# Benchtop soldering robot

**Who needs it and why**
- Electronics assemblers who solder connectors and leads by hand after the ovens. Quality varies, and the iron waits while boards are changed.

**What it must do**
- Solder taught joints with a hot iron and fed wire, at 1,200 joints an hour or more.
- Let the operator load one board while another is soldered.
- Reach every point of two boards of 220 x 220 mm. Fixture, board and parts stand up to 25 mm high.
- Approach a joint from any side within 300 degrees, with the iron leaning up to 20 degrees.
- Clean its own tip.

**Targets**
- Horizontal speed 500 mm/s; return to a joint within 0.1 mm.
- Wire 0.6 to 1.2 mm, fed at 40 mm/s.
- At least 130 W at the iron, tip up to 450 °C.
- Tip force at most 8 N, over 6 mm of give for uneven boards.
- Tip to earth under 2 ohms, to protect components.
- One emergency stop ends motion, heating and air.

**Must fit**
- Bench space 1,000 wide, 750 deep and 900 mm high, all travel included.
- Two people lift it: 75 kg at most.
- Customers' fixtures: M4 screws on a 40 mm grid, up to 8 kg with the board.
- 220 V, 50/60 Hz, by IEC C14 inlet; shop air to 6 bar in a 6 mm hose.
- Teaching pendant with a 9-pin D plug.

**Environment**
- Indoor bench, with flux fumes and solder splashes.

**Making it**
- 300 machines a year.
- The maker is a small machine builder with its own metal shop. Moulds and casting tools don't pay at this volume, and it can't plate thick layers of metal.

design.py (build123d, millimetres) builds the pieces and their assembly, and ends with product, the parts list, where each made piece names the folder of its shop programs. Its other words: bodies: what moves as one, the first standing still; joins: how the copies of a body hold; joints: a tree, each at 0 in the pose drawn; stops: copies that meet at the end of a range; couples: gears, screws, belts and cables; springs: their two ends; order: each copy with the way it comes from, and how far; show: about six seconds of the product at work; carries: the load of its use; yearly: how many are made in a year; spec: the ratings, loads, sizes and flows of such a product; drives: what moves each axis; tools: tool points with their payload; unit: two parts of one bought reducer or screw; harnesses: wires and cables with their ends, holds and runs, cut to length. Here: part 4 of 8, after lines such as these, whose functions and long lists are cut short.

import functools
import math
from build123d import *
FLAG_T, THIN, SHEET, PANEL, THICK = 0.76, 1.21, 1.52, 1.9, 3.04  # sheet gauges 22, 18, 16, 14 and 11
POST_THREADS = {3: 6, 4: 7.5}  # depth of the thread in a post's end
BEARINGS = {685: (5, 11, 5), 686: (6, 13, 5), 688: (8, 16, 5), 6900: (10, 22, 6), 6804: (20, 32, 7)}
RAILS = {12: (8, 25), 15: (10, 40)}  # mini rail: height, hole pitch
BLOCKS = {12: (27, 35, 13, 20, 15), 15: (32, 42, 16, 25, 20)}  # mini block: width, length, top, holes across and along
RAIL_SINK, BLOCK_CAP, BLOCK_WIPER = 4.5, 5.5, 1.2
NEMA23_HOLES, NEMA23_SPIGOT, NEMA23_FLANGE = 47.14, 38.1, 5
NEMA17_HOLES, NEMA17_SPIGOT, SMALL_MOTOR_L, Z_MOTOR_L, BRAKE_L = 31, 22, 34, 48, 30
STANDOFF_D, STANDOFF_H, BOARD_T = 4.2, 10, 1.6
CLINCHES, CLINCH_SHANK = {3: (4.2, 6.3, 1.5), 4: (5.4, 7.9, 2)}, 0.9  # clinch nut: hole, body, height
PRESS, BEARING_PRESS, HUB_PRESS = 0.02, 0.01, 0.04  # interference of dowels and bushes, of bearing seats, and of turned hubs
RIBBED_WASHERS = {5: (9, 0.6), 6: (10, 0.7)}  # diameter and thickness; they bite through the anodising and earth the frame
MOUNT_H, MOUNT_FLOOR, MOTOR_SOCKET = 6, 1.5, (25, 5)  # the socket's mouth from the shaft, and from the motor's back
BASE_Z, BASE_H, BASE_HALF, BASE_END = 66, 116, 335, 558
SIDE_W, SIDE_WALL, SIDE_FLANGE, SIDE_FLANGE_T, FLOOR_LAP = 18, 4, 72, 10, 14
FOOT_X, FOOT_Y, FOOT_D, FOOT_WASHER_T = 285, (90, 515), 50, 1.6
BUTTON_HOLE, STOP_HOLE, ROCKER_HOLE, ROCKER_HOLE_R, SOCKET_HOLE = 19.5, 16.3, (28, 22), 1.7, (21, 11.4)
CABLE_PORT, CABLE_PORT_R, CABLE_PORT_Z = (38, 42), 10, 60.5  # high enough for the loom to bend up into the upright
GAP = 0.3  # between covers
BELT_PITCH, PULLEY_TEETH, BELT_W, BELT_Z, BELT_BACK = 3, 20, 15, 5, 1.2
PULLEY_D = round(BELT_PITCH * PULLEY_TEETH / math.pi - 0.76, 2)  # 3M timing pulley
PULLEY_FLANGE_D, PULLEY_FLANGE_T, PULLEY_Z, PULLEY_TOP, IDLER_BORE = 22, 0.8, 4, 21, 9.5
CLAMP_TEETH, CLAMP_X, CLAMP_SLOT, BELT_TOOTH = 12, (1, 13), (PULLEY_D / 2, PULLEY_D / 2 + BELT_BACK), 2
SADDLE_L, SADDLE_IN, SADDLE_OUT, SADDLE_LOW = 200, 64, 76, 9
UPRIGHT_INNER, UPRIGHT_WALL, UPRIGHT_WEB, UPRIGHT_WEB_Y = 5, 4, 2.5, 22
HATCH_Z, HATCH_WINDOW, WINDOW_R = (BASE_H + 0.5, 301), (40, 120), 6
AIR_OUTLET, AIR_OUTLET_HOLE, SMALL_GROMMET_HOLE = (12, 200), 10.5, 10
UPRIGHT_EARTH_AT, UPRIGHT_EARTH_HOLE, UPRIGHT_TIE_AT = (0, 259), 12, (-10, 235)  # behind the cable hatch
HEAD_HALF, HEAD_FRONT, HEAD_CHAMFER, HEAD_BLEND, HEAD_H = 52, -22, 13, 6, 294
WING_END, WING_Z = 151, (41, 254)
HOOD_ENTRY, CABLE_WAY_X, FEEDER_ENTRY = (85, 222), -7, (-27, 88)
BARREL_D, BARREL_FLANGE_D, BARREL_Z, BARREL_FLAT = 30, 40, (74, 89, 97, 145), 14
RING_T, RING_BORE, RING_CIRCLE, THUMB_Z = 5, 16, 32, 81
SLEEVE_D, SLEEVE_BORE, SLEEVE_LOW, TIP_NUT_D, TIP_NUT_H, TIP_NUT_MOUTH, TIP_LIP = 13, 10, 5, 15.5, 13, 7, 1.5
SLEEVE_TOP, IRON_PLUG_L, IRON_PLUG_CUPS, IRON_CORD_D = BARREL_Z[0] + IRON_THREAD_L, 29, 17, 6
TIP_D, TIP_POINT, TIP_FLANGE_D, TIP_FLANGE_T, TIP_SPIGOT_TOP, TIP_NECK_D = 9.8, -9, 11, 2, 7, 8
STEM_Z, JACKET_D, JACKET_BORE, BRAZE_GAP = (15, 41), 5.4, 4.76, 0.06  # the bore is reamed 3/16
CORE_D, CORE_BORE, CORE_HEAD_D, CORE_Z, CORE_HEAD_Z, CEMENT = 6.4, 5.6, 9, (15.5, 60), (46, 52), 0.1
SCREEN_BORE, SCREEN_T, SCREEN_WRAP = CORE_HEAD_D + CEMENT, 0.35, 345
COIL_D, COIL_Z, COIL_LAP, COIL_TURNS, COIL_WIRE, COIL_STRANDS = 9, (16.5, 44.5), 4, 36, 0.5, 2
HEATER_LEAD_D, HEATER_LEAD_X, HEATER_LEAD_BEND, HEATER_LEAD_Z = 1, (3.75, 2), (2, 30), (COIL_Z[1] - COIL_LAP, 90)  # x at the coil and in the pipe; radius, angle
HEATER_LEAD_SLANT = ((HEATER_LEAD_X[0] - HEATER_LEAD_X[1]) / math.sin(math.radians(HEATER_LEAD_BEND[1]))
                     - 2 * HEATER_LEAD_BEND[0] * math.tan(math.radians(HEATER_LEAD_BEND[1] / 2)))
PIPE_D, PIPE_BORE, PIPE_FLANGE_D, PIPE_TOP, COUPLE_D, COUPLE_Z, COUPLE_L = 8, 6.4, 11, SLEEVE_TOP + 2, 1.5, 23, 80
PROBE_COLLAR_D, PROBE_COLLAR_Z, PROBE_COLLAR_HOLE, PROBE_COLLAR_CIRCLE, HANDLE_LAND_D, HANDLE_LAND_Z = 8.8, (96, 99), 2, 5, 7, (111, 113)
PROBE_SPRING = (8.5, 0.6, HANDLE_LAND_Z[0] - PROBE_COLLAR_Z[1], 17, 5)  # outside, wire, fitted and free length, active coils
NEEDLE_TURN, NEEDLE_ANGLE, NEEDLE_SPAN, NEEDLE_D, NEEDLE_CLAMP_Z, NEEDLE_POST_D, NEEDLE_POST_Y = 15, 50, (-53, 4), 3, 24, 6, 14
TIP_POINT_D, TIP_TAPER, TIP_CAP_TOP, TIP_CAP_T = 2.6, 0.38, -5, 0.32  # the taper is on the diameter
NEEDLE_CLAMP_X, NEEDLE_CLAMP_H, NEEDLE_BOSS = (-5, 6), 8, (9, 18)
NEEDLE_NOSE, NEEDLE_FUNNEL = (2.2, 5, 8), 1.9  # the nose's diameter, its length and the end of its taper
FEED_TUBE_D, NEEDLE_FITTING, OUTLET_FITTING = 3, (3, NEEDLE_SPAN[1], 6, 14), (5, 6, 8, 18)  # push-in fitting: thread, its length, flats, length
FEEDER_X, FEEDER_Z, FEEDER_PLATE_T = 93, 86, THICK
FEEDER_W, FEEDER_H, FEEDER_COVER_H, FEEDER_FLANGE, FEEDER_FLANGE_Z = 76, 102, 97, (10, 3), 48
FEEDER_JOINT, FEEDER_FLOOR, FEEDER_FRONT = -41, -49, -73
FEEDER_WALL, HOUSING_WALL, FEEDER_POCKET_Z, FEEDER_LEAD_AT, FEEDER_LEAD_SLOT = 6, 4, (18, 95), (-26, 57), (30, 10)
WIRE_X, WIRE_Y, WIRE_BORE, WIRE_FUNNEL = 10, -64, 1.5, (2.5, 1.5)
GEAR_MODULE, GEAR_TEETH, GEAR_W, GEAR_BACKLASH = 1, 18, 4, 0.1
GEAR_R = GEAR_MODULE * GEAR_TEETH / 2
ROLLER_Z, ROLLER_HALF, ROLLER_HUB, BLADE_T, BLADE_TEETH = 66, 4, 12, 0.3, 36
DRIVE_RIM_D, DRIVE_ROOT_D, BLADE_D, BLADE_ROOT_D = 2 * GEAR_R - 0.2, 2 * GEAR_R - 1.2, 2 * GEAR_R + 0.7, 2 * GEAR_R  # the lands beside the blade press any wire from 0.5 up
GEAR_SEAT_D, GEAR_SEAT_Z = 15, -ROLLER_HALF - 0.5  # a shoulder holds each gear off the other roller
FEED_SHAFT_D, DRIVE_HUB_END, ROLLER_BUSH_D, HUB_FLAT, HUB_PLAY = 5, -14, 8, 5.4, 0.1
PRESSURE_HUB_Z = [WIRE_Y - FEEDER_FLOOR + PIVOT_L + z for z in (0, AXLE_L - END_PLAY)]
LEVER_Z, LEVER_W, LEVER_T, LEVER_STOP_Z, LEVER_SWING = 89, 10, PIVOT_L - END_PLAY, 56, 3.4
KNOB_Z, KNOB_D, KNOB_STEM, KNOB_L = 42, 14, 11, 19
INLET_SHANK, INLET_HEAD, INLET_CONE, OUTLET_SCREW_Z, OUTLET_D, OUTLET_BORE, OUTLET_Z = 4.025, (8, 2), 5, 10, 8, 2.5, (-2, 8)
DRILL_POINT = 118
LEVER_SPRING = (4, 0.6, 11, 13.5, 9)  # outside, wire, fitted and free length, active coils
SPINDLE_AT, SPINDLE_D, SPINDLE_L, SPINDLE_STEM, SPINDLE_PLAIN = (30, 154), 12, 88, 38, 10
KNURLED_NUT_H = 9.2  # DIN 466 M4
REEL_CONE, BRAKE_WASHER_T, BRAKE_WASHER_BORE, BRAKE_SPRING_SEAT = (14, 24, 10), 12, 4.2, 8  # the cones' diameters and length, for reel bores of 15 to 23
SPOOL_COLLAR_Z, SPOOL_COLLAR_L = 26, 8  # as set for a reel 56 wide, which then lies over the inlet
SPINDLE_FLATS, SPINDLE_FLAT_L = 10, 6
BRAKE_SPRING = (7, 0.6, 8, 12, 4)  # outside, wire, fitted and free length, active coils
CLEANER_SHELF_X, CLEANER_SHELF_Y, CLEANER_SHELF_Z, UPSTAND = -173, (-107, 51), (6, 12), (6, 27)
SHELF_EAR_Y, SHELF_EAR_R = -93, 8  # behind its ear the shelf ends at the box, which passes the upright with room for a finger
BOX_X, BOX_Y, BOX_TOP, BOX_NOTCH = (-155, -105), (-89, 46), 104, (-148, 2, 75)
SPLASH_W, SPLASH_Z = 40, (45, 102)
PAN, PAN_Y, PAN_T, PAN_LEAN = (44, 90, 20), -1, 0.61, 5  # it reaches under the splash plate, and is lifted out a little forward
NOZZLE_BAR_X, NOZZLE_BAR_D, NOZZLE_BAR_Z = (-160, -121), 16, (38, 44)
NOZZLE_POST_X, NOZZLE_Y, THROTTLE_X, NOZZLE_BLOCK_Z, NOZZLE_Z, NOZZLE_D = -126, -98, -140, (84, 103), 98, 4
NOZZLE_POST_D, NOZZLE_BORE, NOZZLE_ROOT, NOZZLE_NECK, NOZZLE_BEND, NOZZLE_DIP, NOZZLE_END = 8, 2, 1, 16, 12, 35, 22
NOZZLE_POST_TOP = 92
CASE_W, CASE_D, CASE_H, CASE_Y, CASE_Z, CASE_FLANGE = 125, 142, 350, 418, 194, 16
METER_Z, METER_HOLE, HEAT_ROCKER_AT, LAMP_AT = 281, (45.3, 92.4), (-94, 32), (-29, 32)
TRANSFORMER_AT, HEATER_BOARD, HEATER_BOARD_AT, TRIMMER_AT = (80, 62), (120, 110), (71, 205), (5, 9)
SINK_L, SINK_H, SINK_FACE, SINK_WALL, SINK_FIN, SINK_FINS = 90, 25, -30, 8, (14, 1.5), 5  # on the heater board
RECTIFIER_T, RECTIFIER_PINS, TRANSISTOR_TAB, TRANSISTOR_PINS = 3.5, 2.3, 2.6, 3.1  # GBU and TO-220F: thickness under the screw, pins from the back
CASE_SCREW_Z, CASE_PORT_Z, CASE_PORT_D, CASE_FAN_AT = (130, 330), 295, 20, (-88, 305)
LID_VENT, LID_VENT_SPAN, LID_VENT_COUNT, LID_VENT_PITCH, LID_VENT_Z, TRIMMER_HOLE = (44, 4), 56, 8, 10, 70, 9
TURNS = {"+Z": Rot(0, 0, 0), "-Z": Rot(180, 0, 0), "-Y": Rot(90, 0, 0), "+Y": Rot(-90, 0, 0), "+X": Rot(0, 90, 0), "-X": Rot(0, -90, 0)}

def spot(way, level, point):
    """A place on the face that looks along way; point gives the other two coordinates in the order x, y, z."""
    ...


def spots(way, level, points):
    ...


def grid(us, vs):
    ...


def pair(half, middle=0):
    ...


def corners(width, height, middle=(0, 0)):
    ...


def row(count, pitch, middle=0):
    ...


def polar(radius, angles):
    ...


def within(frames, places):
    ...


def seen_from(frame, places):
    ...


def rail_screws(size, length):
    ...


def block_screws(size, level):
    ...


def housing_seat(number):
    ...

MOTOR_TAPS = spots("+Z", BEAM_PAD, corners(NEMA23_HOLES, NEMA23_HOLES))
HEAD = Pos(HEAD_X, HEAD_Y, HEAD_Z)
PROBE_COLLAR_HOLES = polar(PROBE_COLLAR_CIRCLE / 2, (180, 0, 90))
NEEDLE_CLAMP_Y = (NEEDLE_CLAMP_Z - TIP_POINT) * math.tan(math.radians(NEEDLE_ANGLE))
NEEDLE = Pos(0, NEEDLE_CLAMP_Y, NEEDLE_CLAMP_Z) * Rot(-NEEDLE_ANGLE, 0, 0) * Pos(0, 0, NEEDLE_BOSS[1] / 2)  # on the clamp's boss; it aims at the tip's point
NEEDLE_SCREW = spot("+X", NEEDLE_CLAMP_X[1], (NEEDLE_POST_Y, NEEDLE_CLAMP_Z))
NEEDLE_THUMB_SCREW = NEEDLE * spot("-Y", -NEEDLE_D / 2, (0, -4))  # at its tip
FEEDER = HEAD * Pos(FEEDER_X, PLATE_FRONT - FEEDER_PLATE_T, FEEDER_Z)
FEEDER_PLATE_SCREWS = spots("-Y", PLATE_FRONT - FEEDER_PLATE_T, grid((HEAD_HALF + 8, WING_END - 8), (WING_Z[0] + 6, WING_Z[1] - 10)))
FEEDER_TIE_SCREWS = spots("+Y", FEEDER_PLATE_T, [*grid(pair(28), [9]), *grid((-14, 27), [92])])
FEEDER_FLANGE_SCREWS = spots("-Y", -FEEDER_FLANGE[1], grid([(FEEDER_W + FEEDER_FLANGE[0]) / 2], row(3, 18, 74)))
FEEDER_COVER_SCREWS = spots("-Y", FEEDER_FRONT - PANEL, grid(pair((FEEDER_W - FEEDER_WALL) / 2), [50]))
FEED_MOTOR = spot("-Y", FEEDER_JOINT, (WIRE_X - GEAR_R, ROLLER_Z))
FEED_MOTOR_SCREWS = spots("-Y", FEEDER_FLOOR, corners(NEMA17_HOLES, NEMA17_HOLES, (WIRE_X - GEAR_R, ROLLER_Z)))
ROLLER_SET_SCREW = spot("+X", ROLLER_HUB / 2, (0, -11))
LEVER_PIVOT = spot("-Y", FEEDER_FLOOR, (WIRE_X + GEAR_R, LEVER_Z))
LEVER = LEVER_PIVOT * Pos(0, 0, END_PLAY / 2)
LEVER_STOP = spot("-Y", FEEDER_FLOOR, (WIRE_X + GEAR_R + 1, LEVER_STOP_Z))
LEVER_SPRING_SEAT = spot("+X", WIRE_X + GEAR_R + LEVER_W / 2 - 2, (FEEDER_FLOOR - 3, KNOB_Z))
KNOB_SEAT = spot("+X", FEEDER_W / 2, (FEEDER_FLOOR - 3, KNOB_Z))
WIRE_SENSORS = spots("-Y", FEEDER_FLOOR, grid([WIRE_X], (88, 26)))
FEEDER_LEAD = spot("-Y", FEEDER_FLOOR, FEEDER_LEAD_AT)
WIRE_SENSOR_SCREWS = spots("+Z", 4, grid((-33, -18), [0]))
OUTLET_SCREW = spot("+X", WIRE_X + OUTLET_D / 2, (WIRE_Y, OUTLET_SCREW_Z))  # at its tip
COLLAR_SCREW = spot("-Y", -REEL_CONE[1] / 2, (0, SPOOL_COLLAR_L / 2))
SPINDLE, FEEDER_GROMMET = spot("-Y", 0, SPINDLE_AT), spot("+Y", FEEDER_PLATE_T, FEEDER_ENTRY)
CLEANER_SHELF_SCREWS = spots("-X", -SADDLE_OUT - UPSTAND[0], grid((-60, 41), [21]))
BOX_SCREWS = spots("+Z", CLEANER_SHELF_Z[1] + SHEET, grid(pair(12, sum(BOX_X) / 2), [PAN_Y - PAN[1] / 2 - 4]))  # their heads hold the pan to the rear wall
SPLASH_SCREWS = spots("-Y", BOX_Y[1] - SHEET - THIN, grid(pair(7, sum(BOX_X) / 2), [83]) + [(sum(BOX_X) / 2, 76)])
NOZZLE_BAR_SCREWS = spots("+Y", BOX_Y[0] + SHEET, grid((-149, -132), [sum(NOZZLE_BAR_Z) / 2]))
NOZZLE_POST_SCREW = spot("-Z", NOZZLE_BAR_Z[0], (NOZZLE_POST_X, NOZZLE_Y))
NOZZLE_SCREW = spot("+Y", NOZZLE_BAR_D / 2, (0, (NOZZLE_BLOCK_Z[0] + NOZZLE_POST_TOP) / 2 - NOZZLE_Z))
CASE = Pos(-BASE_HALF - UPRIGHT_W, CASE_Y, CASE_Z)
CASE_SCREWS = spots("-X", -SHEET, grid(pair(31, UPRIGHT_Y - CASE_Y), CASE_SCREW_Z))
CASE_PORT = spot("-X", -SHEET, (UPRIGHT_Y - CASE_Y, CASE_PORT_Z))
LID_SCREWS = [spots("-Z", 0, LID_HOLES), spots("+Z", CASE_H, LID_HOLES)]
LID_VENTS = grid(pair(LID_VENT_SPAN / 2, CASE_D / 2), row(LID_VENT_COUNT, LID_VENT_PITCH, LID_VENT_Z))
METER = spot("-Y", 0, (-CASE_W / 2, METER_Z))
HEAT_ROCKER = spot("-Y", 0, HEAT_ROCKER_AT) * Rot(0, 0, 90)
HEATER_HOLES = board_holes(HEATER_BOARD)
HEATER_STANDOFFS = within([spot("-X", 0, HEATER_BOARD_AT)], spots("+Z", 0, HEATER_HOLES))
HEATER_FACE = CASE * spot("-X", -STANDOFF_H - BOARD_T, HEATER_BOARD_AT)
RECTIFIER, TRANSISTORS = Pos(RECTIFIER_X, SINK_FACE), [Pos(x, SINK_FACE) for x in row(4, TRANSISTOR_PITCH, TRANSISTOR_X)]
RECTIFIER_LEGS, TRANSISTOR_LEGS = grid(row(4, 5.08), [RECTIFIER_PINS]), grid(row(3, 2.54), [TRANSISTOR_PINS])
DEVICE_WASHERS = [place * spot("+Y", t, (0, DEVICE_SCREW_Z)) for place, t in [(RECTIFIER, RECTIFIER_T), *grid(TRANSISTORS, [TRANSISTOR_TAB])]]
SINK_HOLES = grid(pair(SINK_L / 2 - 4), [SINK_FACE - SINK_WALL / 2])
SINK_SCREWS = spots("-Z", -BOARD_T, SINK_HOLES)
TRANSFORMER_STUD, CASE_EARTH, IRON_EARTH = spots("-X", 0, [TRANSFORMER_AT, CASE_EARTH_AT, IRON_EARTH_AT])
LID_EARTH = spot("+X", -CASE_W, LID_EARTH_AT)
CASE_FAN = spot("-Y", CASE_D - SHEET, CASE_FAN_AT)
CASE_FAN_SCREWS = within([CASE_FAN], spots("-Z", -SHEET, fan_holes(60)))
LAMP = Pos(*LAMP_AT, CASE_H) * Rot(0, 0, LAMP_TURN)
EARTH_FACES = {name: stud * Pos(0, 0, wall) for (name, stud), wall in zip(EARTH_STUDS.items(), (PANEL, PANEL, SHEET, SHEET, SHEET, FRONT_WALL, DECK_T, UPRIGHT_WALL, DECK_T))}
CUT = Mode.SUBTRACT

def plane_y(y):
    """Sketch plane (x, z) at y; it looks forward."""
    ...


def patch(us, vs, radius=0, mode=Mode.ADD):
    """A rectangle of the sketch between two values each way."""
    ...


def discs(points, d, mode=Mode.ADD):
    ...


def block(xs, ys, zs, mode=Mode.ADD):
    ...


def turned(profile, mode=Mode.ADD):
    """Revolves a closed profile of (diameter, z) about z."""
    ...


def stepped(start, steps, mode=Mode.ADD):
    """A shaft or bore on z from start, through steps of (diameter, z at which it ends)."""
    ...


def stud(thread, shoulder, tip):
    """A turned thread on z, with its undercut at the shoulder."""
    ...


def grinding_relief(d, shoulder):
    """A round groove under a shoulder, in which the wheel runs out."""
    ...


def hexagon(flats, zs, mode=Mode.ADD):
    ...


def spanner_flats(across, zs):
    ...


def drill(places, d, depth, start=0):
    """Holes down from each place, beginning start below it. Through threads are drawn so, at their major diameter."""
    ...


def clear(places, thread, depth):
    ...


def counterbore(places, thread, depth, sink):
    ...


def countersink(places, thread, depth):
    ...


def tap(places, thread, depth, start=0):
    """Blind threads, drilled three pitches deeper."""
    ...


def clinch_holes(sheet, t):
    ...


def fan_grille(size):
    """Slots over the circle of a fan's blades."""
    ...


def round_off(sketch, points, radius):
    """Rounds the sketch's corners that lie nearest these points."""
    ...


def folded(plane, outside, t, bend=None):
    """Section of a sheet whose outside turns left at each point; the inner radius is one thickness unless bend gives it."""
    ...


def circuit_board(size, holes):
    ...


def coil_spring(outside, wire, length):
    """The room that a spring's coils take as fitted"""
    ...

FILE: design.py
def tip_cone(zs, less=0, mode=Mode.ADD):
    """The tip's taper between two levels, less so much on the diameter."""
    turned([(0, zs[0]), *((TIP_POINT_D + TIP_TAPER * (z - TIP_POINT) - less, z) for z in zs), (0, zs[1])], mode)


def make_tip():
    """Plated copper, which runs to the point under the cap. The nut clamps its collar against the sleeve; its stem stands in the coil and takes the thermocouple"""
    with BuildPart() as part:
        tip_cone((TIP_POINT + TIP_CAP_T + BRAZE_GAP / 2, TIP_CAP_TOP), 2 * TIP_CAP_T + BRAZE_GAP)
        tip_cone((TIP_CAP_TOP, TIP_LIP))
        stepped(TIP_LIP, [(TIP_D, SLEEVE_LOW - TIP_FLANGE_T), (TIP_FLANGE_D, SLEEVE_LOW), (TIP_D, TIP_SPIGOT_TOP), (TIP_NECK_D, STEM_Z[0]), (JACKET_BORE - BRAZE_GAP, STEM_Z[1])])
        stepped(COUPLE_Z, [(COUPLE_D + 0.1, STEM_Z[1])], CUT)
    return part.part


def make_tip_cap():
    """The working face: a skin of tinned soft iron, which solder wets but does not eat."""
    with BuildPart() as part:
        tip_cone((TIP_POINT, TIP_CAP_TOP))
        tip_cone((TIP_POINT + TIP_CAP_T, TIP_CAP_TOP), 2 * TIP_CAP_T, CUT)
    return part.part


def make_tip_jacket():
    return ring(JACKET_BORE, JACKET_D, STEM_Z[1] - STEM_Z[0])


def make_heater_pipe():
    """Its flange is clamped between sleeve and handle and takes the earth wire"""
    with BuildPart() as part:
        stepped(CORE_HEAD_Z[1], [(PIPE_D, SLEEVE_TOP), (PIPE_FLANGE_D, PIPE_TOP)])
        stepped(CORE_HEAD_Z[1], [(PIPE_BORE, PIPE_TOP)], CUT)
    return part.part


def make_heater_screen():
    """Coated silicon steel, curled with an open seam, so that it springs over the winding. It leads the coil's field back, so that the sleeve takes under 2 % of the power"""
    with BuildPart() as part:
        with BuildSketch(Plane.YZ):
            patch((SCREEN_BORE / 2, SCREEN_BORE / 2 + SCREEN_T), (CORE_Z[0], CORE_HEAD_Z[1]))
        revolve(axis=Axis.Z, revolution_arc=SCREEN_WRAP)
    return part.part


def make_heater_core():
    """The coil's former, hollow for the tip's stem, with a spigot for the pipe and a slot for each lead"""
    with BuildPart() as part:
        stepped(CORE_Z[0], [(CORE_D, CORE_HEAD_Z[0]), (CORE_HEAD_D, CORE_HEAD_Z[1]), (PIPE_BORE - CEMENT, CORE_Z[1])])
        stepped(CORE_Z[0], [(CORE_BORE, STEM_Z[1] + 0.5), (COUPLE_D + CEMENT, CORE_Z[1])], CUT)
        half = HEATER_LEAD_D / 2 + CEMENT
        for side in (-1, 1):
            block((side * (HEATER_LEAD_X[1] - half), side * CORE_HEAD_D), pair(half), (CORE_HEAD_Z[0], CORE_Z[1]), CUT)
    return part.part


def make_heater_coil():
    with BuildPart() as part:
        stepped(COIL_Z[0], [(COIL_D, COIL_Z[1])])
        stepped(COIL_Z[0], [(CORE_D + CEMENT / 2, COIL_Z[1])], CUT)
        block(pair(COIL_D), pair(HEATER_LEAD_D / 2), (HEATER_LEAD_Z[0], COIL_Z[1]), CUT)  # the wire's ends are lapped onto the leads here
    return part.part


def make_heater_lead():
    """Bare wire from the coil to the cool handle"""
    radius, angle = HEATER_LEAD_BEND
    with BuildPart() as part:
        with BuildLine(Plane.XZ) as path:
            foot = Line((HEATER_LEAD_X[0], HEATER_LEAD_Z[0]), (HEATER_LEAD_X[0], CORE_HEAD_Z[0]))
            inward = JernArc(foot @ 1, foot % 1, radius, angle)
            slant = Line(inward @ 1, inward @ 1 + (inward % 1) * HEATER_LEAD_SLANT)
            upward = JernArc(slant @ 1, slant % 1, radius, -angle)
            Line(upward @ 1, (HEATER_LEAD_X[1], HEATER_LEAD_Z[1]))
        with BuildSketch(Plane.XY.offset(HEATER_LEAD_Z[0])):
            discs([(HEATER_LEAD_X[0], 0)], HEATER_LEAD_D)
        sweep(path=path.line)
    return part.part


def make_lead_insulator():
    """Keeps leads and thermocouple apart in the pipe"""
    with BuildPart() as part:
        with BuildSketch(Plane.XY.offset(CORE_Z[1])):
            Circle((PIPE_BORE - CEMENT) / 2)
            Circle(COUPLE_D / 2 + CEMENT, mode=CUT)
            discs(grid(pair(HEATER_LEAD_X[1]), [0]), HEATER_LEAD_D + CEMENT, CUT)
        extrude(amount=PIPE_TOP + 1 - CORE_Z[1])
    return part.part


def make_probe_collar():
    """Through it the spring presses the thermocouple into the tip; the coil's wires and the earth wire pass it"""
    with BuildPart() as part:
        with BuildSketch(Plane.XY.offset(PROBE_COLLAR_Z[0])):
            Circle(PROBE_COLLAR_D / 2)
            Circle((COUPLE_D + CEMENT) / 2, mode=CUT)
            discs(PROBE_COLLAR_HOLES, PROBE_COLLAR_HOLE, CUT)
        extrude(amount=PROBE_COLLAR_Z[1] - PROBE_COLLAR_Z[0])
    return part.part


def make_probe_spring():
    return coil_spring(*PROBE_SPRING[:3])


def make_needle_post():
    """It hangs under the barrel ring, whose upper face is z = 0"""
    with BuildPart() as part:
        stepped(NEEDLE_CLAMP_Z - 6 - BARREL_Z[0], [(NEEDLE_POST_D, -RING_T)])
        tap(levels(-RING_T), 3, POST_THREADS[3])
    return part.part


def make_needle_clamp():
    """Its boss lies along the needle"""
    with BuildPart() as part:
        with BuildSketch(Plane.YZ.offset(NEEDLE_CLAMP_X[0])):
            patch((NEEDLE_POST_Y + NEEDLE_CLAMP_X[0], NEEDLE_CLAMP_Y), pair(NEEDLE_CLAMP_H / 2, NEEDLE_CLAMP_Z), 1)
            with Locations((NEEDLE_CLAMP_Y, NEEDLE_CLAMP_Z)):
                RectangleRounded(*NEEDLE_BOSS, 1, rotation=-NEEDLE_ANGLE)
        extrude(amount=NEEDLE_CLAMP_X[1] - NEEDLE_CLAMP_X[0])
        drill([Pos(0, NEEDLE_POST_Y, NEEDLE_CLAMP_Z + NEEDLE_CLAMP_H / 2)], NEEDLE_POST_D + 0.1, NEEDLE_CLAMP_H)
        drill([NEEDLE], NEEDLE_D + 0.1, NEEDLE_BOSS[1])
        drill([NEEDLE_SCREW], 3, NEEDLE_CLAMP_X[1])
        drill([NEEDLE_THUMB_SCREW], 3, NEEDLE_BOSS[0] / 2, (NEEDLE_D - NEEDLE_BOSS[0]) / 2)
    return part.part

def make_needle():
    """Its end above z = 0 is threaded for the tube's fitting. For a tip change it is drawn back, then pushed home until the fitting meets the clamp"""
    (start, end), (nose, length, taper) = NEEDLE_SPAN, NEEDLE_NOSE
    with BuildPart() as part:
        turned([(NEEDLE_D, end), (NEEDLE_D, start + taper), (nose, start + length), (nose, start),
                (WIRE_BORE, start), (WIRE_BORE, end - (NEEDLE_FUNNEL - WIRE_BORE) / 2), (NEEDLE_FUNNEL, end)])
    return part.part


# ---- Wire feeder
def make_feeder_plate():
    with BuildPart() as part:
        with BuildSketch(plane_y(FEEDER_PLATE_T)):
            patch((HEAD_HALF + GAP - FEEDER_X, WING_END - FEEDER_X), [z - FEEDER_Z for z in WING_Z], 2)
            discs([FEEDER_ENTRY], SMALL_GROMMET_HOLE, CUT)
        extrude(amount=FEEDER_PLATE_T)
        clear(seen_from(FEEDER, within([HEAD], FEEDER_PLATE_SCREWS)), 3, FEEDER_PLATE_T)
        clear(FEEDER_TIE_SCREWS, 4, FEEDER_PLATE_T)
        clear([SPINDLE], 6, FEEDER_PLATE_T)
        clear(FEEDER_FLANGE_SCREWS, 4, FEEDER_FLANGE[1] + FEEDER_PLATE_T)
    return part.part


def make_feeder_housing():
    with BuildPart() as part:
        with BuildSketch(plane_y(0)):
            patch(pair(FEEDER_W / 2), (0, FEEDER_H), 1)
            patch(pair(FEEDER_W / 2 - HOUSING_WALL), (HOUSING_WALL, FEEDER_H - HOUSING_WALL), WINDOW_R, CUT)
        extrude(amount=-FEEDER_JOINT)
        with BuildSketch(plane_y(0)) as flange:
            patch((FEEDER_W / 2 - 3, FEEDER_W / 2 + FEEDER_FLANGE[0]), (FEEDER_FLANGE_Z, FEEDER_H), 1)
            patch((FEEDER_W / 2 - 3, FEEDER_W / 2), (FEEDER_WALL, FEEDER_H - FEEDER_WALL))
            round_off(flange, [(FEEDER_W / 2, FEEDER_FLANGE_Z)], 6)  # the cutter's radius
        extrude(amount=FEEDER_FLANGE[1])
        clear(FEEDER_FLANGE_SCREWS, 4, FEEDER_FLANGE[1])
    return part.part


def make_feeder_body():
    floor = FEEDER_JOINT - FEEDER_FLOOR
    with BuildPart() as part:
        with BuildSketch(plane_y(FEEDER_JOINT)):
            patch(pair(FEEDER_W / 2), (0, FEEDER_H), 1)
        extrude(amount=FEEDER_JOINT - FEEDER_FRONT)
        with BuildSketch(plane_y(FEEDER_FLOOR)):
            patch(pair(FEEDER_W / 2 - FEEDER_WALL), FEEDER_POCKET_Z, 4.5)
        extrude(amount=FEEDER_FLOOR - FEEDER_FRONT, mode=CUT)
        with BuildSketch(FEEDER_LEAD):  # for the sensors' leads
            SlotOverall(*FEEDER_LEAD_SLOT, rotation=90)
        extrude(amount=-floor, mode=CUT)
        drill([FEED_MOTOR], NEMA17_SPIGOT + 0.1, floor, -floor)  # NEMA 17 mount
        countersink(FEED_MOTOR_SCREWS, 3, floor)
        drill([LEVER_PIVOT], 4, floor)
        drill([LEVER_STOP], 3 - PRESS, floor)  # reamed for the dowel
        drill(within(WIRE_SENSORS, WIRE_SENSOR_SCREWS), 3, floor, 4)
        tap(FEEDER_TIE_SCREWS, 4, floor, FEEDER_PLATE_T - FEEDER_JOINT)
        tap(FEEDER_COVER_SCREWS, 3, 6, PANEL)
        drill([KNOB_SEAT], 5, FEEDER_WALL)
        drill([Pos(WIRE_X, WIRE_Y, FEEDER_H)], 4, FEEDER_H - FEEDER_POCKET_Z[1])
        drill([spot("-Z", 0, (WIRE_X, WIRE_Y))], OUTLET_D, FEEDER_POCKET_Z[0])
        drill([OUTLET_SCREW], 4, FEEDER_W / 2, 1 - FEEDER_W / 2)
    return part.part


def make_feeder_cover():
    with BuildPart() as part:
        with BuildSketch(plane_y(0)):
            patch(pair(FEEDER_W / 2), (0, FEEDER_COVER_H), 1)
            patch(pair(4.5, WIRE_X + 3), pair(FEEDER_POCKET_Z[0] - 1), 2, CUT)
        extrude(amount=PANEL)
        clear(seen_from(Pos(0, FEEDER_FRONT), FEEDER_COVER_SCREWS), 3, PANEL)
    return part.part


def make_drive_roller():
    rim, root, hub = DRIVE_RIM_D, DRIVE_ROOT_D, ROLLER_HUB + HUB_PRESS
    groove = (rim - root) / 2  # half the width of the 90 degree groove that carries the wire
    with BuildPart() as part:
        turned([(FEED_SHAFT_D, DRIVE_HUB_END), (hub, DRIVE_HUB_END), (hub, GEAR_SEAT_Z), (GEAR_SEAT_D, GEAR_SEAT_Z), (GEAR_SEAT_D, -ROLLER_HALF), (rim, -ROLLER_HALF),
                (rim, -groove), (root, 0), (rim, groove), (rim, ROLLER_HALF), (FEED_SHAFT_D, ROLLER_HALF)])
        grinding_relief(hub, GEAR_SEAT_Z)
        drill([ROLLER_SET_SCREW], 3, ROLLER_HUB / 2, -1)
    return part.part


def make_pressure_roller():
    """Piercing wheel, ring and gear are stacked on its hub."""
    back, front = PRESSURE_HUB_Z
    with BuildPart() as part:
        stepped(back, [(ROLLER_HUB + HUB_PRESS, BLADE_T / 2), (BLADE_ROOT_D, ROLLER_HALF), (ROLLER_HUB, front)])
        stepped(back, [(ROLLER_BUSH_D - PRESS, front)], CUT)
        block((HUB_FLAT, ROLLER_HUB), pair(ROLLER_HUB), (back, BLADE_T / 2), CUT)  # drives the piercing wheel
    return part.part


def make_roller_ring():
    with BuildPart() as part:
        stepped(GEAR_SEAT_Z, [(GEAR_SEAT_D, -ROLLER_HALF), (BLADE_ROOT_D, -BLADE_T / 2)])
        stepped(GEAR_SEAT_Z, [(ROLLER_HUB + HUB_PLAY, 0)], CUT)
    return part.part


def piercing_blank():
    with BuildPart() as part:
        with BuildSketch(mode=Mode.PRIVATE) as hole:
            Circle((ROLLER_HUB + HUB_PLAY) / 2)
            patch((HUB_FLAT + HUB_PLAY / 2, ROLLER_HUB), pair(ROLLER_HUB), mode=CUT)
        with BuildSketch():
            Circle(BLADE_D / 2)
            add(hole.sketch, mode=CUT)
            with PolarLocations(BLADE_D / 2, BLADE_TEETH):
                Circle(0.5, mode=CUT)
        extrude(amount=BLADE_T / 2, both=True)
    return part.part


def make_piercing_wheel():
    """Bevelled on both sides, so that its edge runs in the middle of the wire."""
    with BuildPart() as part:
        add(piercing_blank())
        turned([(0, -BLADE_T / 2), (BLADE_ROOT_D, -BLADE_T / 2), (BLADE_D, 0), (BLADE_ROOT_D, BLADE_T / 2), (0, BLADE_T / 2)], Mode.INTERSECT)
    return part.part


def make_feed_gear():
    pressure = math.radians(20)
    base, root, tip = GEAR_R * math.cos(pressure), GEAR_R - 1.25 * GEAR_MODULE, GEAR_R + GEAR_MODULE

    def flank(r, side):
        roll = math.acos(min(base / r, 1))
        half = (math.pi * GEAR_MODULE / 2 - GEAR_BACKLASH) / (2 * GEAR_R) + math.tan(pressure) - pressure - math.tan(roll) + roll
        return r * math.cos(half), side * r * math.sin(half)

    with BuildSketch() as tooth:
        with BuildLine():
            for side in (-1, 1):
                ThreePointArc(flank(base, side), flank(GEAR_R + 0.2, side), flank(tip, side))
            Line(flank(tip, -1), flank(tip, 1))
            Polyline(flank(base, 1), flank(root - 0.5, 1), flank(root - 0.5, -1), flank(base, -1))
        make_face()
    with BuildPart() as part:
        with BuildSketch():
            Circle(root)
            with PolarLocations(0, GEAR_TEETH):
                add(tooth.sketch)
            Circle(ROLLER_HUB / 2, mode=CUT)
        extrude(amount=GEAR_W)
    return part.part


def make_pressure_lever():
    """It hangs along -y from its pivot."""
    with BuildPart() as part:
        with BuildSketch():
            patch(pair(LEVER_W / 2), (KNOB_Z - LEVER_Z - 5, LEVER_W / 2), 2)
            discs([(0, 0)], 5, CUT)
            discs([(0, ROLLER_Z - LEVER_Z)], 4, CUT)
            discs([(0, LEVER_STOP_Z - LEVER_Z)], 5, CUT)  # the stop pin plays in this hole
        extrude(amount=LEVER_T)
        drill(seen_from(LEVER, [LEVER_SPRING_SEAT]), LEVER_SPRING[0] + 0.2, 2, -2)
    return part.part


def make_lever_spring():
    return coil_spring(*LEVER_SPRING[:3])


def make_pressure_knob():
    """z = 0 is its tip; the head is knurled."""
    with BuildPart() as part:
        stepped(KNOB_STEM, [(KNOB_D, KNOB_L)])
        stud(5, KNOB_STEM, 0)
        chamfer(part.edges().sort_by(Axis.Z)[-1], 1)
    return part.part


def make_inlet_guide():
    with BuildPart() as part:
        stepped(FEEDER_POCKET_Z[1] - FEEDER_H, [(INLET_SHANK, 0), INLET_HEAD])
        turned([(0, -10), (WIRE_BORE, -10), (WIRE_BORE, INLET_HEAD[1] - (INLET_CONE - WIRE_BORE) / 2), (INLET_CONE, INLET_HEAD[1]), (0, INLET_HEAD[1])], CUT)
    return part.part


def make_outlet_guide():
    """The feed tube's fitting goes on its thread; the drill's cone leads the wire into the narrow bore."""
    (shoulder, step), (thread, length), top = OUTLET_Z, OUTLET_FITTING[:2], FEEDER_POCKET_Z[0]
    cone = (OUTLET_BORE - WIRE_BORE) / 2 / math.tan(math.radians(DRILL_POINT / 2))
    with BuildPart() as part:
        stepped(shoulder, [(OUTLET_D - 0.05, top)])
        stud(thread, shoulder, shoulder - length)
        turned([(0, top), (OUTLET_BORE, top), (OUTLET_BORE, step), (WIRE_BORE, step - cone), (WIRE_BORE, shoulder - length), (0, shoulder - length)], CUT)
    return part.part


def make_spool_spindle():
    """The reel turns between the cones of spool collar and brake washer. Two knurled nuts, locked against each other on the stem, set the brake."""
    with BuildPart() as part:
        stepped(0, [(SPINDLE_D, SPINDLE_L), (4, SPINDLE_L + SPINDLE_STEM)])
        stud(6, 0, -12)
        spanner_flats(SPINDLE_FLATS, (SPINDLE_L - SPINDLE_FLAT_L, SPINDLE_L))
    return part.part


def make_spool_collar():
    """It is set along the spindle so that the reel, whatever its width, lifts the brake washer off its shoulder"""
    small, large, length = REEL_CONE
    with BuildPart() as part:
        turned([(SPINDLE_D + 0.1, 0), (large, 0), (large, SPOOL_COLLAR_L), (small, SPOOL_COLLAR_L + length), (SPINDLE_D + 0.1, SPOOL_COLLAR_L + length)])
        drill([COLLAR_SCREW], 4, large / 2)
    return part.part


def make_brake_washer():
    """Its cone centres, keeps and brakes the reel."""
    small, large, length = REEL_CONE
    with BuildPart() as part:
        turned([(0, 0), (small, 0), (large, length), (large, BRAKE_WASHER_T), (0, BRAKE_WASHER_T)])
        stepped(0, [(BRAKE_WASHER_BORE, BRAKE_SPRING_SEAT), (BRAKE_SPRING[0] + 0.5, BRAKE_WASHER_T)], CUT)
    return part.part


def make_brake_spring():
    return coil_spring(*BRAKE_SPRING[:3])


# ---- Tip cleaner
def make_cleaner_shelf():
    low, top = CLEANER_SHELF_Z
    with BuildPart() as part:
        with BuildSketch(Plane.XY.offset(low)) as outline:
            patch((BOX_X[0], -SADDLE_OUT), CLEANER_SHELF_Y)
            patch((CLEANER_SHELF_X, BOX_X[0]), (CLEANER_SHELF_Y[0], SHELF_EAR_Y))
            round_off(outline, [(BOX_X[0], SHELF_EAR_Y)], SHELF_EAR_R)
        extrude(amount=top - low)
        with BuildSketch(Plane.XY.offset(top)):  # upstand on the saddle's side
            patch((-SADDLE_OUT - UPSTAND[0], -SADDLE_OUT), (CLEANER_SHELF_Y[0] + 30, CLEANER_SHELF_Y[1]))
        extrude(amount=UPSTAND[1] - top)
        clear(CLEANER_SHELF_SCREWS, 4, UPSTAND[0])
        drill(BOX_SCREWS, 4, top - low, SHEET)
    return part.part


def make_cleaner_wall():
    """Front, right and rear wall; welded to the cleaner back."""
    left, right, low = BOX_X[0] + SHEET, BOX_X[1], CLEANER_SHELF_Z[1] + SHEET
    with BuildPart() as part:
        extrude(folded(Plane.XY.offset(low), [(left, BOX_Y[0]), (right, BOX_Y[0]), (right, BOX_Y[1]), (left, BOX_Y[1])], SHEET), BOX_TOP - low)
        chamfer(part.edges().filter_by(Axis.Y).group_by(Axis.X)[0].group_by(Axis.Z)[0], SHEET)
        with BuildSketch(Plane.XY.offset(BOX_NOTCH[2])):  # the iron comes in here
            patch((BOX_NOTCH[0], right), (BOX_Y[0], BOX_NOTCH[1]))
        extrude(amount=BOX_TOP, mode=CUT)
        clear(NOZZLE_BAR_SCREWS, 3, SHEET)
        clinch_holes("Cleaner wall", SHEET)
    return part.part


def make_splash_plate():
    with BuildPart() as part:
        with BuildSketch(plane_y(BOX_Y[1] - SHEET)):
            patch(pair(SPLASH_W / 2, sum(BOX_X) / 2), SPLASH_Z, 2)
        extrude(amount=THIN)
        clear(SPLASH_SCREWS, 3, THIN)
    return part.part


def make_cleaner_back():
    outside = [(BOX_X[0], BOX_TOP), (BOX_X[0], CLEANER_SHELF_Z[1]), (BOX_X[1], CLEANER_SHELF_Z[1])]
    with BuildPart() as part:
        extrude(folded(plane_y(BOX_Y[1]), outside, SHEET), BOX_Y[1] - BOX_Y[0])
        clear(BOX_SCREWS, 4, SHEET)
        clinch_holes("Cleaner back", SHEET)
    return part.part


def make_dross_pan():
    width, length, height = PAN
    with BuildPart() as part:
        for plane, across, along in ((Plane.XZ, width, length), (Plane.YZ, length, width)):
            outside = [(-across / 2, height), (-across / 2, 0), (across / 2, 0), (across / 2, height)]
            extrude(folded(plane, outside, PAN_T), along / 2 - 2, both=True)
    return part.part


def make_nozzle_bar():
    t = NOZZLE_BAR_Z[1] - NOZZLE_BAR_Z[0]
    with BuildPart() as part:
        with BuildSketch(Plane.XY.offset(NOZZLE_BAR_Z[0])):
            patch(NOZZLE_BAR_X, (BOX_Y[0] - NOZZLE_BAR_D, BOX_Y[0]), 1)
            discs([(THROTTLE_X, NOZZLE_Y)], 8, CUT)
        extrude(amount=t)
        clear([NOZZLE_POST_SCREW], 4, t)
        tap(NOZZLE_BAR_SCREWS, 3, 6, SHEET)
    return part.part


def make_nozzle_post():
    with BuildPart() as part:
        stepped(0, [(NOZZLE_POST_D, NOZZLE_POST_TOP - NOZZLE_BAR_Z[1])])
        tap([TURNS["-Z"]], 4, POST_THREADS[4])
    return part.part


def make_nozzle_block():
    """z = 0 is the axis of its air passage. It is turned on its post to aim the jet."""
    with BuildPart() as part:
        with BuildSketch(Plane.XY.offset(NOZZLE_BLOCK_Z[0] - NOZZLE_Z)):
            RectangleRounded(12, NOZZLE_BAR_D, 1)
        extrude(amount=NOZZLE_BLOCK_Z[1] - NOZZLE_BLOCK_Z[0])
        stepped(NOZZLE_BLOCK_Z[0] - NOZZLE_Z, [(NOZZLE_POST_D + 0.1, NOZZLE_POST_TOP - NOZZLE_Z)], CUT)
        drill([NOZZLE_SCREW], 3, NOZZLE_BAR_D / 2)
        tap([spot("-Y", -NOZZLE_BAR_D / 2, (0, 0))], 5, 5.5)  # M5 air port
        drill([spot("+Y", NOZZLE_BAR_D / 2, (0, 0))], NOZZLE_D + 0.1, NOZZLE_BAR_D)
    return part.part


def make_air_nozzle():
    with BuildPart() as part:
        with BuildLine(Plane.YZ) as path:
            straight = Line((NOZZLE_ROOT, 0), (NOZZLE_NECK, 0))
            bend = JernArc(straight @ 1, straight % 1, NOZZLE_BEND, -NOZZLE_DIP)
            Line(bend @ 1, bend @ 1 + (bend % 1) * NOZZLE_END)
        with BuildSketch(plane_y(NOZZLE_ROOT)):
            Circle(NOZZLE_D / 2)
            Circle(NOZZLE_BORE / 2, mode=CUT)
        sweep(path=path.line)
    return part.part


# ---- Temperature controller
def make_controller_case():
    """Front, right side and back, with flanges for the lid."""
    left, bend = SHEET - CASE_W, 3 * SHEET
    with BuildPart() as part:
        extrude(folded(Plane.XY.offset(bend), [(left, 0), (0, 0), (0, CASE_D), (left, CASE_D)], SHEET), CASE_H - 2 * bend)
        for wall, lip in ((0, CASE_FLANGE), (CASE_D, CASE_D - CASE_FLANGE)):
            outside = [(lip, CASE_H - SHEET), (wall, CASE_H - SHEET), (wall, SHEET), (lip, SHEET)]
            extrude(folded(Plane.YZ.offset(left + SHEET), outside[::1 if lip > wall else -1], SHEET), -left - SHEET - bend)
        with BuildSketch(Plane.YZ):
            patch((bend, CASE_D - bend), (SHEET, CASE_H - SHEET))
        extrude(amount=-SHEET)
        with BuildSketch(METER):  # cutout of a 48 x 96 meter
            Rectangle(*METER_HOLE)
        with BuildSketch(HEAT_ROCKER):
            RectangleRounded(*ROCKER_HOLE, ROCKER_HOLE_R)
        extrude(amount=-SHEET, mode=CUT)
        clear(CASE_SCREWS, 4, SHEET)
        drill([CASE_PORT], CASE_PORT_D, SHEET)
        drill(seen_from(CASE, [EARTH_FACES["upright"]]), UPRIGHT_EARTH_HOLE, SHEET, -SHEET)  # the upright's earth stud comes in here
        drill(HEATER_STANDOFFS, STANDOFF_D, SHEET, -SHEET)
        drill([TRANSFORMER_STUD], 6, SHEET, -SHEET)
        drill([CASE_EARTH, IRON_EARTH], 4, SHEET, -SHEET)
        extrude(CASE_FAN * fan_grille(60), -SHEET, mode=CUT)
        clear(CASE_FAN_SCREWS, 4, SHEET)
        clinch_holes("Controller case", SHEET)
    return part.part


def make_controller_lid():
    """Top, left side and bottom."""
    with BuildPart() as part:
        extrude(folded(plane_y(CASE_D), [(0, CASE_H), (-CASE_W, CASE_H), (-CASE_W, 0), (0, 0)], SHEET), CASE_D)
        with BuildSketch(Plane.YZ.offset(-CASE_W)), Locations(*LID_VENTS):  # air inlet
            SlotOverall(*LID_VENT)
        extrude(amount=SHEET, mode=CUT)
        clear(LID_SCREWS[0] + LID_SCREWS[1], 3, SHEET)
        clear([LAMP], 8, SHEET)
        drill([LID_EARTH], 4, SHEET, -SHEET)
        drill(seen_from(CASE, [HEATER_FACE * Pos(*TRIMMER_AT)]), TRIMMER_HOLE, CASE_W, -CASE_W)  # for the trimming tool
    return part.part


def make_heater_board():
    with BuildPart() as part:
        add(circuit_board(HEATER_BOARD, HEATER_HOLES + SINK_HOLES))
        drill(within([RECTIFIER], spots("+Z", BOARD_T, RECTIFIER_LEGS)), 1.6, BOARD_T)
        drill(within(TRANSISTORS, spots("+Z", BOARD_T, TRANSISTOR_LEGS)), 1.2, BOARD_T)
    return part.part


def make_heat_sink():
    """An extrusion whose fins stand upright in the case"""
    back = SINK_FACE - SINK_WALL
    with BuildPart() as part:
        with BuildSketch(Plane.YZ):
            patch((back, SINK_FACE), (0, SINK_H))
            for z in row(SINK_FINS, (SINK_H - SINK_FIN[1]) / (SINK_FINS - 1), SINK_H / 2):
                patch((back - SINK_FIN[0], back), pair(SINK_FIN[1] / 2, z))
        extrude(amount=SINK_L / 2, both=True)
        drill(DEVICE_WASHERS, 3, RECTIFIER_T + SINK_WALL)
        tap(SINK_SCREWS, 3, 8, BOARD_T)
    return part.part


# ---- Standard parts
KEY = {2: 1.5, 3: 2.5, 4: 3, 5: 4, 6: 5}
LOW_KEY = {3: 2, 4: 2.5, 5: 3}


@functools.cache
def cap_screw(d, length):
    """ISO 4762."""
    with BuildPart() as part:
        stepped(-length, [(d, 0), ({2: 3.8, 3: 5.5, 4: 7, 5: 8.5, 6: 10}[d], d)])
        hexagon(KEY[d], (0.45 * d, d), CUT)
    return part.part


@functools.cache
def bonding_screw(d, length):
    """ISO 4762 with a captive ribbed washer, which can't drop into the hollow frame; z = 0 is under the washer."""
    washer, t = RIBBED_WASHERS[d]
    with BuildPart() as part:
        with Locations((0, 0, t)):
            add(cap_screw(d, length))
        stepped(0, [(washer, t)])
    return part.part


@functools.cache
def button_screw(d, length):
    """ISO 7380."""
    head, h = 1.9 * d, 0.55 * d
    with BuildPart() as part:
        turned([(0, -length), (d, -length), (d, 0), (head, 0), (head, 0.15 * h), (0.91 * head, 0.4 * h), (0.45 * head, h), (0, h)])
        hexagon(LOW_KEY[d], (0.4 * h, h), CUT)
    return part.part


@functools.cache
def sunk_screw(d, length):
    """ISO 10642."""
    with BuildPart() as part:
        turned([(0, -length), (d, -length), (d, -0.62 * d), (2.24 * d, 0), (0, 0)])
        hexagon(LOW_KEY[d], (-0.44 * d, 0), CUT)
    return part.part


@functools.cache
def set_screw(d, length):
    """ISO 4026."""
    with BuildPart() as part:
        turned([(0, -length), (0.76 * d, -length), (d, 0.12 * d - length), (d, 0), (0, 0)])
        hexagon(d / 2, (-0.39 * length, 0), CUT)
    return part.part


def shoulder_screw(length):
    """Shoulder 5, thread M4; z = 0 is the shoulder's end."""
    with BuildPart() as part:
        stepped(-5.5, [(4, 0), (4.96, length), (9, length + 3.5)])
        hexagon(LOW_KEY[4], (length + 1.5, length + 3.5), CUT)
    return part.part


def thumb_screw(d, length, collar, head, head_h):
    """z = 0 is its tip."""
    with BuildPart() as part:
        stepped(0, [(d, length), (2 * d, length + collar), (head, length + collar + head_h)])
        chamfer(part.edges().sort_by(Axis.Z)[-1], d / 4)
    return part.part


@functools.cache
def nut(d, flats, height):
    with BuildPart() as part:
        hexagon(flats, (0, height))
        stepped(0, [(d, height)], CUT)
    return part.part


@functools.cache
def lock_nut(d, flats, thread_h, height):
    """With a nylon insert."""
    with BuildPart() as part:
        add(nut(d, flats, thread_h))
        turned([(d, thread_h), (0.94 * flats, thread_h), (0.8 * flats, height), (d, height)])
    return part.part


def clinch_nut(d):
    hole, body, height = CLINCHES[d]
    with BuildPart() as part:
        stepped(-CLINCH_SHANK, [(hole, 0), (body, height)])
        stepped(-CLINCH_SHANK, [(d, height)], CUT)
    return part.part


@functools.cache
def ring(bore, outside, height):
    """Washers, shims, spacers and bushes."""
    with BuildPart() as part:
        turned([(bore, 0), (outside, 0), (outside, height), (bore, height)])
    return part.part


def rod(d, length):
    with BuildPart() as part:
        stepped(0, [(d, length)])
    return part.part


def inner_ring(number):
    bore, outside, width = BEARINGS[number]
    return ring(bore, bore + 0.32 * (outside - bore), width)


def outer_ring(number):
    bore, outside, width = BEARINGS[number]
    return ring(bore + 0.32 * (outside - bore) + 0.4, outside, width)


def make_circlip():
    with BuildPart() as part:
        with BuildSketch():
            Circle(11.9)
            Circle(9.5, mode=CUT)
            patch((0, 12), pair(1.5), mode=CUT)
        extrude(amount=1.2)
    return part.part


def make_knurled_nut():
    with BuildPart() as part:
        stepped(0, [(8, 5.2), (16, KNURLED_NUT_H)])
        stepped(0, [(4, KNURLED_NUT_H)], CUT)
    return part.part


def make_slot_nut():
    """For slot I6; z = 0 lies under the slot's lips."""
    with BuildPart() as part:
        with BuildSketch(Plane.XZ):
            Polygon((-5.3, 0), (-5.3, -2.3), (-3.3, -4.3), (3.3, -4.3), (5.3, -2.3), (5.3, 0), (3, 0), (3, 2), (-3, 2), (-3, 0), align=None)
        extrude(amount=8.5, both=True)
        stepped(-4.3, [(6, 0), (6.4, 2)], CUT)
    return part.part


def make_pillar(d, flats, height, stud):
    """Hexagon pillar, threaded outside and inside."""
    with BuildPart() as part:
        hexagon(flats, (0, height))
        stepped(-stud, [(d, 0)])
        stepped(max(height - 7, 1), [(d, height)], CUT)
    return part.part


def make_foot_pad():
    with BuildPart() as part:
        turned([(0, 0), (FOOT_D - 2, 0), (FOOT_D, 1), (FOOT_D, 6), (26, 19), (10, 19), (10, 12), (0, 12)])
    return part.part


def make_foot_stud():
    with BuildPart() as part:
        stepped(12, [(10, 24), (8, BASE_Z + 20)])
        hexagon(13, (24, 29))
    return part.part


def make_tie_mount():
    """The bundle lies on it along x."""
    with BuildPart() as part:
        block(pair(7), pair(5), (0, MOUNT_H))
        block(pair(2.5), pair(5), (3.2, 5.2), CUT)
        counterbore(levels(MOUNT_FLOOR), 3, MOUNT_FLOOR, MOUNT_H)
    return part.part


def make_grommet(hole, bore, wall):
    """z = 0 is the outer face of the wall that it sits in."""
    with BuildPart() as part:
        stepped(-wall - 1.5, [(hole + 1.5, -wall), (hole, 0), (hole + 3, 1.5)])
        stepped(-wall - 1.5, [(bore, 1.5)], CUT)
    return part.part


def make_port_grommet():
    """z = 0 is the inner face of the side rail."""
    wall = SIDE_W + UPRIGHT_INNER
    with BuildPart() as part:
        for grow, zs, mode in ((4, (0, 1.5), Mode.ADD), (0, (-wall, 0), Mode.ADD), (0.8, (-wall - 1, -wall), Mode.ADD), (-2, (-wall - 1, 1.5), CUT)):
            with BuildSketch(Plane.XY.offset(zs[0])):
                RectangleRounded(*[size + grow for size in CABLE_PORT], CABLE_PORT_R + grow / 2, rotation=90)
            extrude(amount=zs[1] - zs[0], mode=mode)
    return part.part


# ---- Bought drive parts
def rail_section(size, play=0):
    height = RAILS[size][0]
    with BuildSketch(Plane.XZ) as section:
        patch(pair(size / 2 + play), (0, height + play))
        discs(grid(pair(size / 2), [height - 2.5]), 2.4 - 2 * play, CUT)
    return section.sketch


def make_rail(size, length):
    with BuildPart() as part:
        extrude(rail_section(size), length / 2, both=True)
        drill(rail_screws(size, length), 3.5, RAILS[size][0])
        drill(rail_screws(size, length), 6, RAIL_SINK, -RAIL_SINK)
    return part.part


@functools.cache
def make_guide_block(size):
    width, length, top = BLOCKS[size][:3]
    with BuildPart() as part:
        for short, step in ((BLOCK_WIPER + BLOCK_CAP, 0), (BLOCK_WIPER, 0.3), (0, 0.8)):  # body, ball return caps, wipers
            block(pair(width / 2 - step), pair(length / 2 - short), (top // 4, top - step))
        extrude(rail_section(size, 0.02), length / 2, both=True, mode=CUT)
        drill([spot(way, y, (0, top - 2.8)) for way, y in zip(("-Y", "+Y"), pair(length / 2))], 2, BLOCK_CAP)  # grease holes
        drill(block_screws(size, top), 3, 4)
    return part.part


def make_nema23_case():
    with BuildPart() as part:
        with BuildSketch():
            RectangleRounded(56.4, 56.4, 4)
        extrude(amount=-56)
        with BuildSketch(Plane.XY.offset(-NEMA23_FLANGE)), Locations(*corners(57, 57)):
            RectangleRounded(20, 20, 4.8)
        extrude(amount=-56, mode=CUT)
        stepped(0, [(NEMA23_SPIGOT, 1.6)])
        stepped(-20, [(8.05, 1.6)], CUT)
        drill(MOTOR_TAPS, 5, 10)
    return part.part


def motor_socket(pins, back):
    """A JST PH socket on the side of a NEMA 17 motor, near the face that lies back behind its flange."""
    block(pair(pins + 2), (-MOTOR_SOCKET[0], 0), pair(3, MOTOR_SOCKET[1] - back))
    block(pair(pins + 1), (-MOTOR_SOCKET[0], 5 - MOTOR_SOCKET[0]), pair(2.35, MOTOR_SOCKET[1] - back), CUT)


def make_nema17_case(length, brake=0):
    """The windings have a socket of six pins; a brake on the motor's back has its own, of two."""
    with BuildPart() as part:
        with BuildSketch() as outline:
            Rectangle(42, 42)
            chamfer(outline.vertices(), 4)
        extrude(amount=-length - brake)
        motor_socket(6, length)
        if brake:
            motor_socket(2, length + brake)
        stepped(0, [(NEMA17_SPIGOT, 2)])
        stepped(-20, [(5.05, 2)], CUT)
        drill(spots("+Z", 0, corners(NEMA17_HOLES, NEMA17_HOLES)), 3, 5.5)
    return part.part


@functools.cache
def make_motor_shaft(d, length):
    with BuildPart() as part:
        stepped(-19.95, [(d, length)])
        block((d / 2 - 0.5, d), pair(d), (2.5, length), CUT)  # flat for the set screw
    return part.part


def timing_pulley(teeth, outside, groove, tooth_z, steps, bore, screw=None):
    """steps: start and (diameter, z) of hub, flanges and teeth; screw: its set screw's thread and z."""
    with BuildPart() as part:
        stepped(*steps)
        drill(spots("+Z", tooth_z[1], polar(outside / 2 - 0.15, [360 * k / teeth for k in range(teeth)])), groove, tooth_z[1] - tooth_z[0])
        stepped(steps[0], [(bore, steps[1][-1][1])], CUT)
        if screw:
            drill([spot("+X", outside, (0, screw[1]))], screw[0], outside)
    return part.part


def make_idler():
    low, high, (seat, width) = PULLEY_Z + PULLEY_FLANGE_T, PULLEY_TOP - PULLEY_FLANGE_T, housing_seat(685)
    with BuildPart() as part:
        add(timing_pulley(PULLEY_TEETH, PULLEY_D, BELT_TOOTH, (low, high), (PULLEY_Z, [(PULLEY_FLANGE_D, low), (PULLEY_D, high), (PULLEY_FLANGE_D, PULLEY_TOP)]), IDLER_BORE))
        drill([spot("-Z", PULLEY_Z, (0, 0)), spot("+Z", PULLEY_TOP, (0, 0))], seat, width)  # seats for two 685
    return part.part

def make_axis_pulley():
    low, high = PULLEY_Z + PULLEY_FLANGE_T, PULLEY_TOP - PULLEY_FLANGE_T
    return timing_pulley(PULLEY_TEETH, PULLEY_D, BELT_TOOTH, (low, high), (-2.5, [(18, PULLEY_Z), (PULLEY_FLANGE_D, low), (PULLEY_D, high), (PULLEY_FLANGE_D, PULLEY_TOP)]), 8, (4, 1))


def gt2(teeth):
    """Outside diameter of a GT2 pulley."""
    return round(2 * teeth / math.pi - 0.51, 2)


def gt2_hub(teeth):
    return max(round(gt2(teeth)), 14)


def make_small_pulley(teeth, bore):
    d = gt2(teeth)
    return timing_pulley(teeth, d, 1.2, (8, 15), (0, [(gt2_hub(teeth), 7), (d + 3.5, 8), (d, 15), (d + 3.5, 16)]), bore, (3, 3.5))
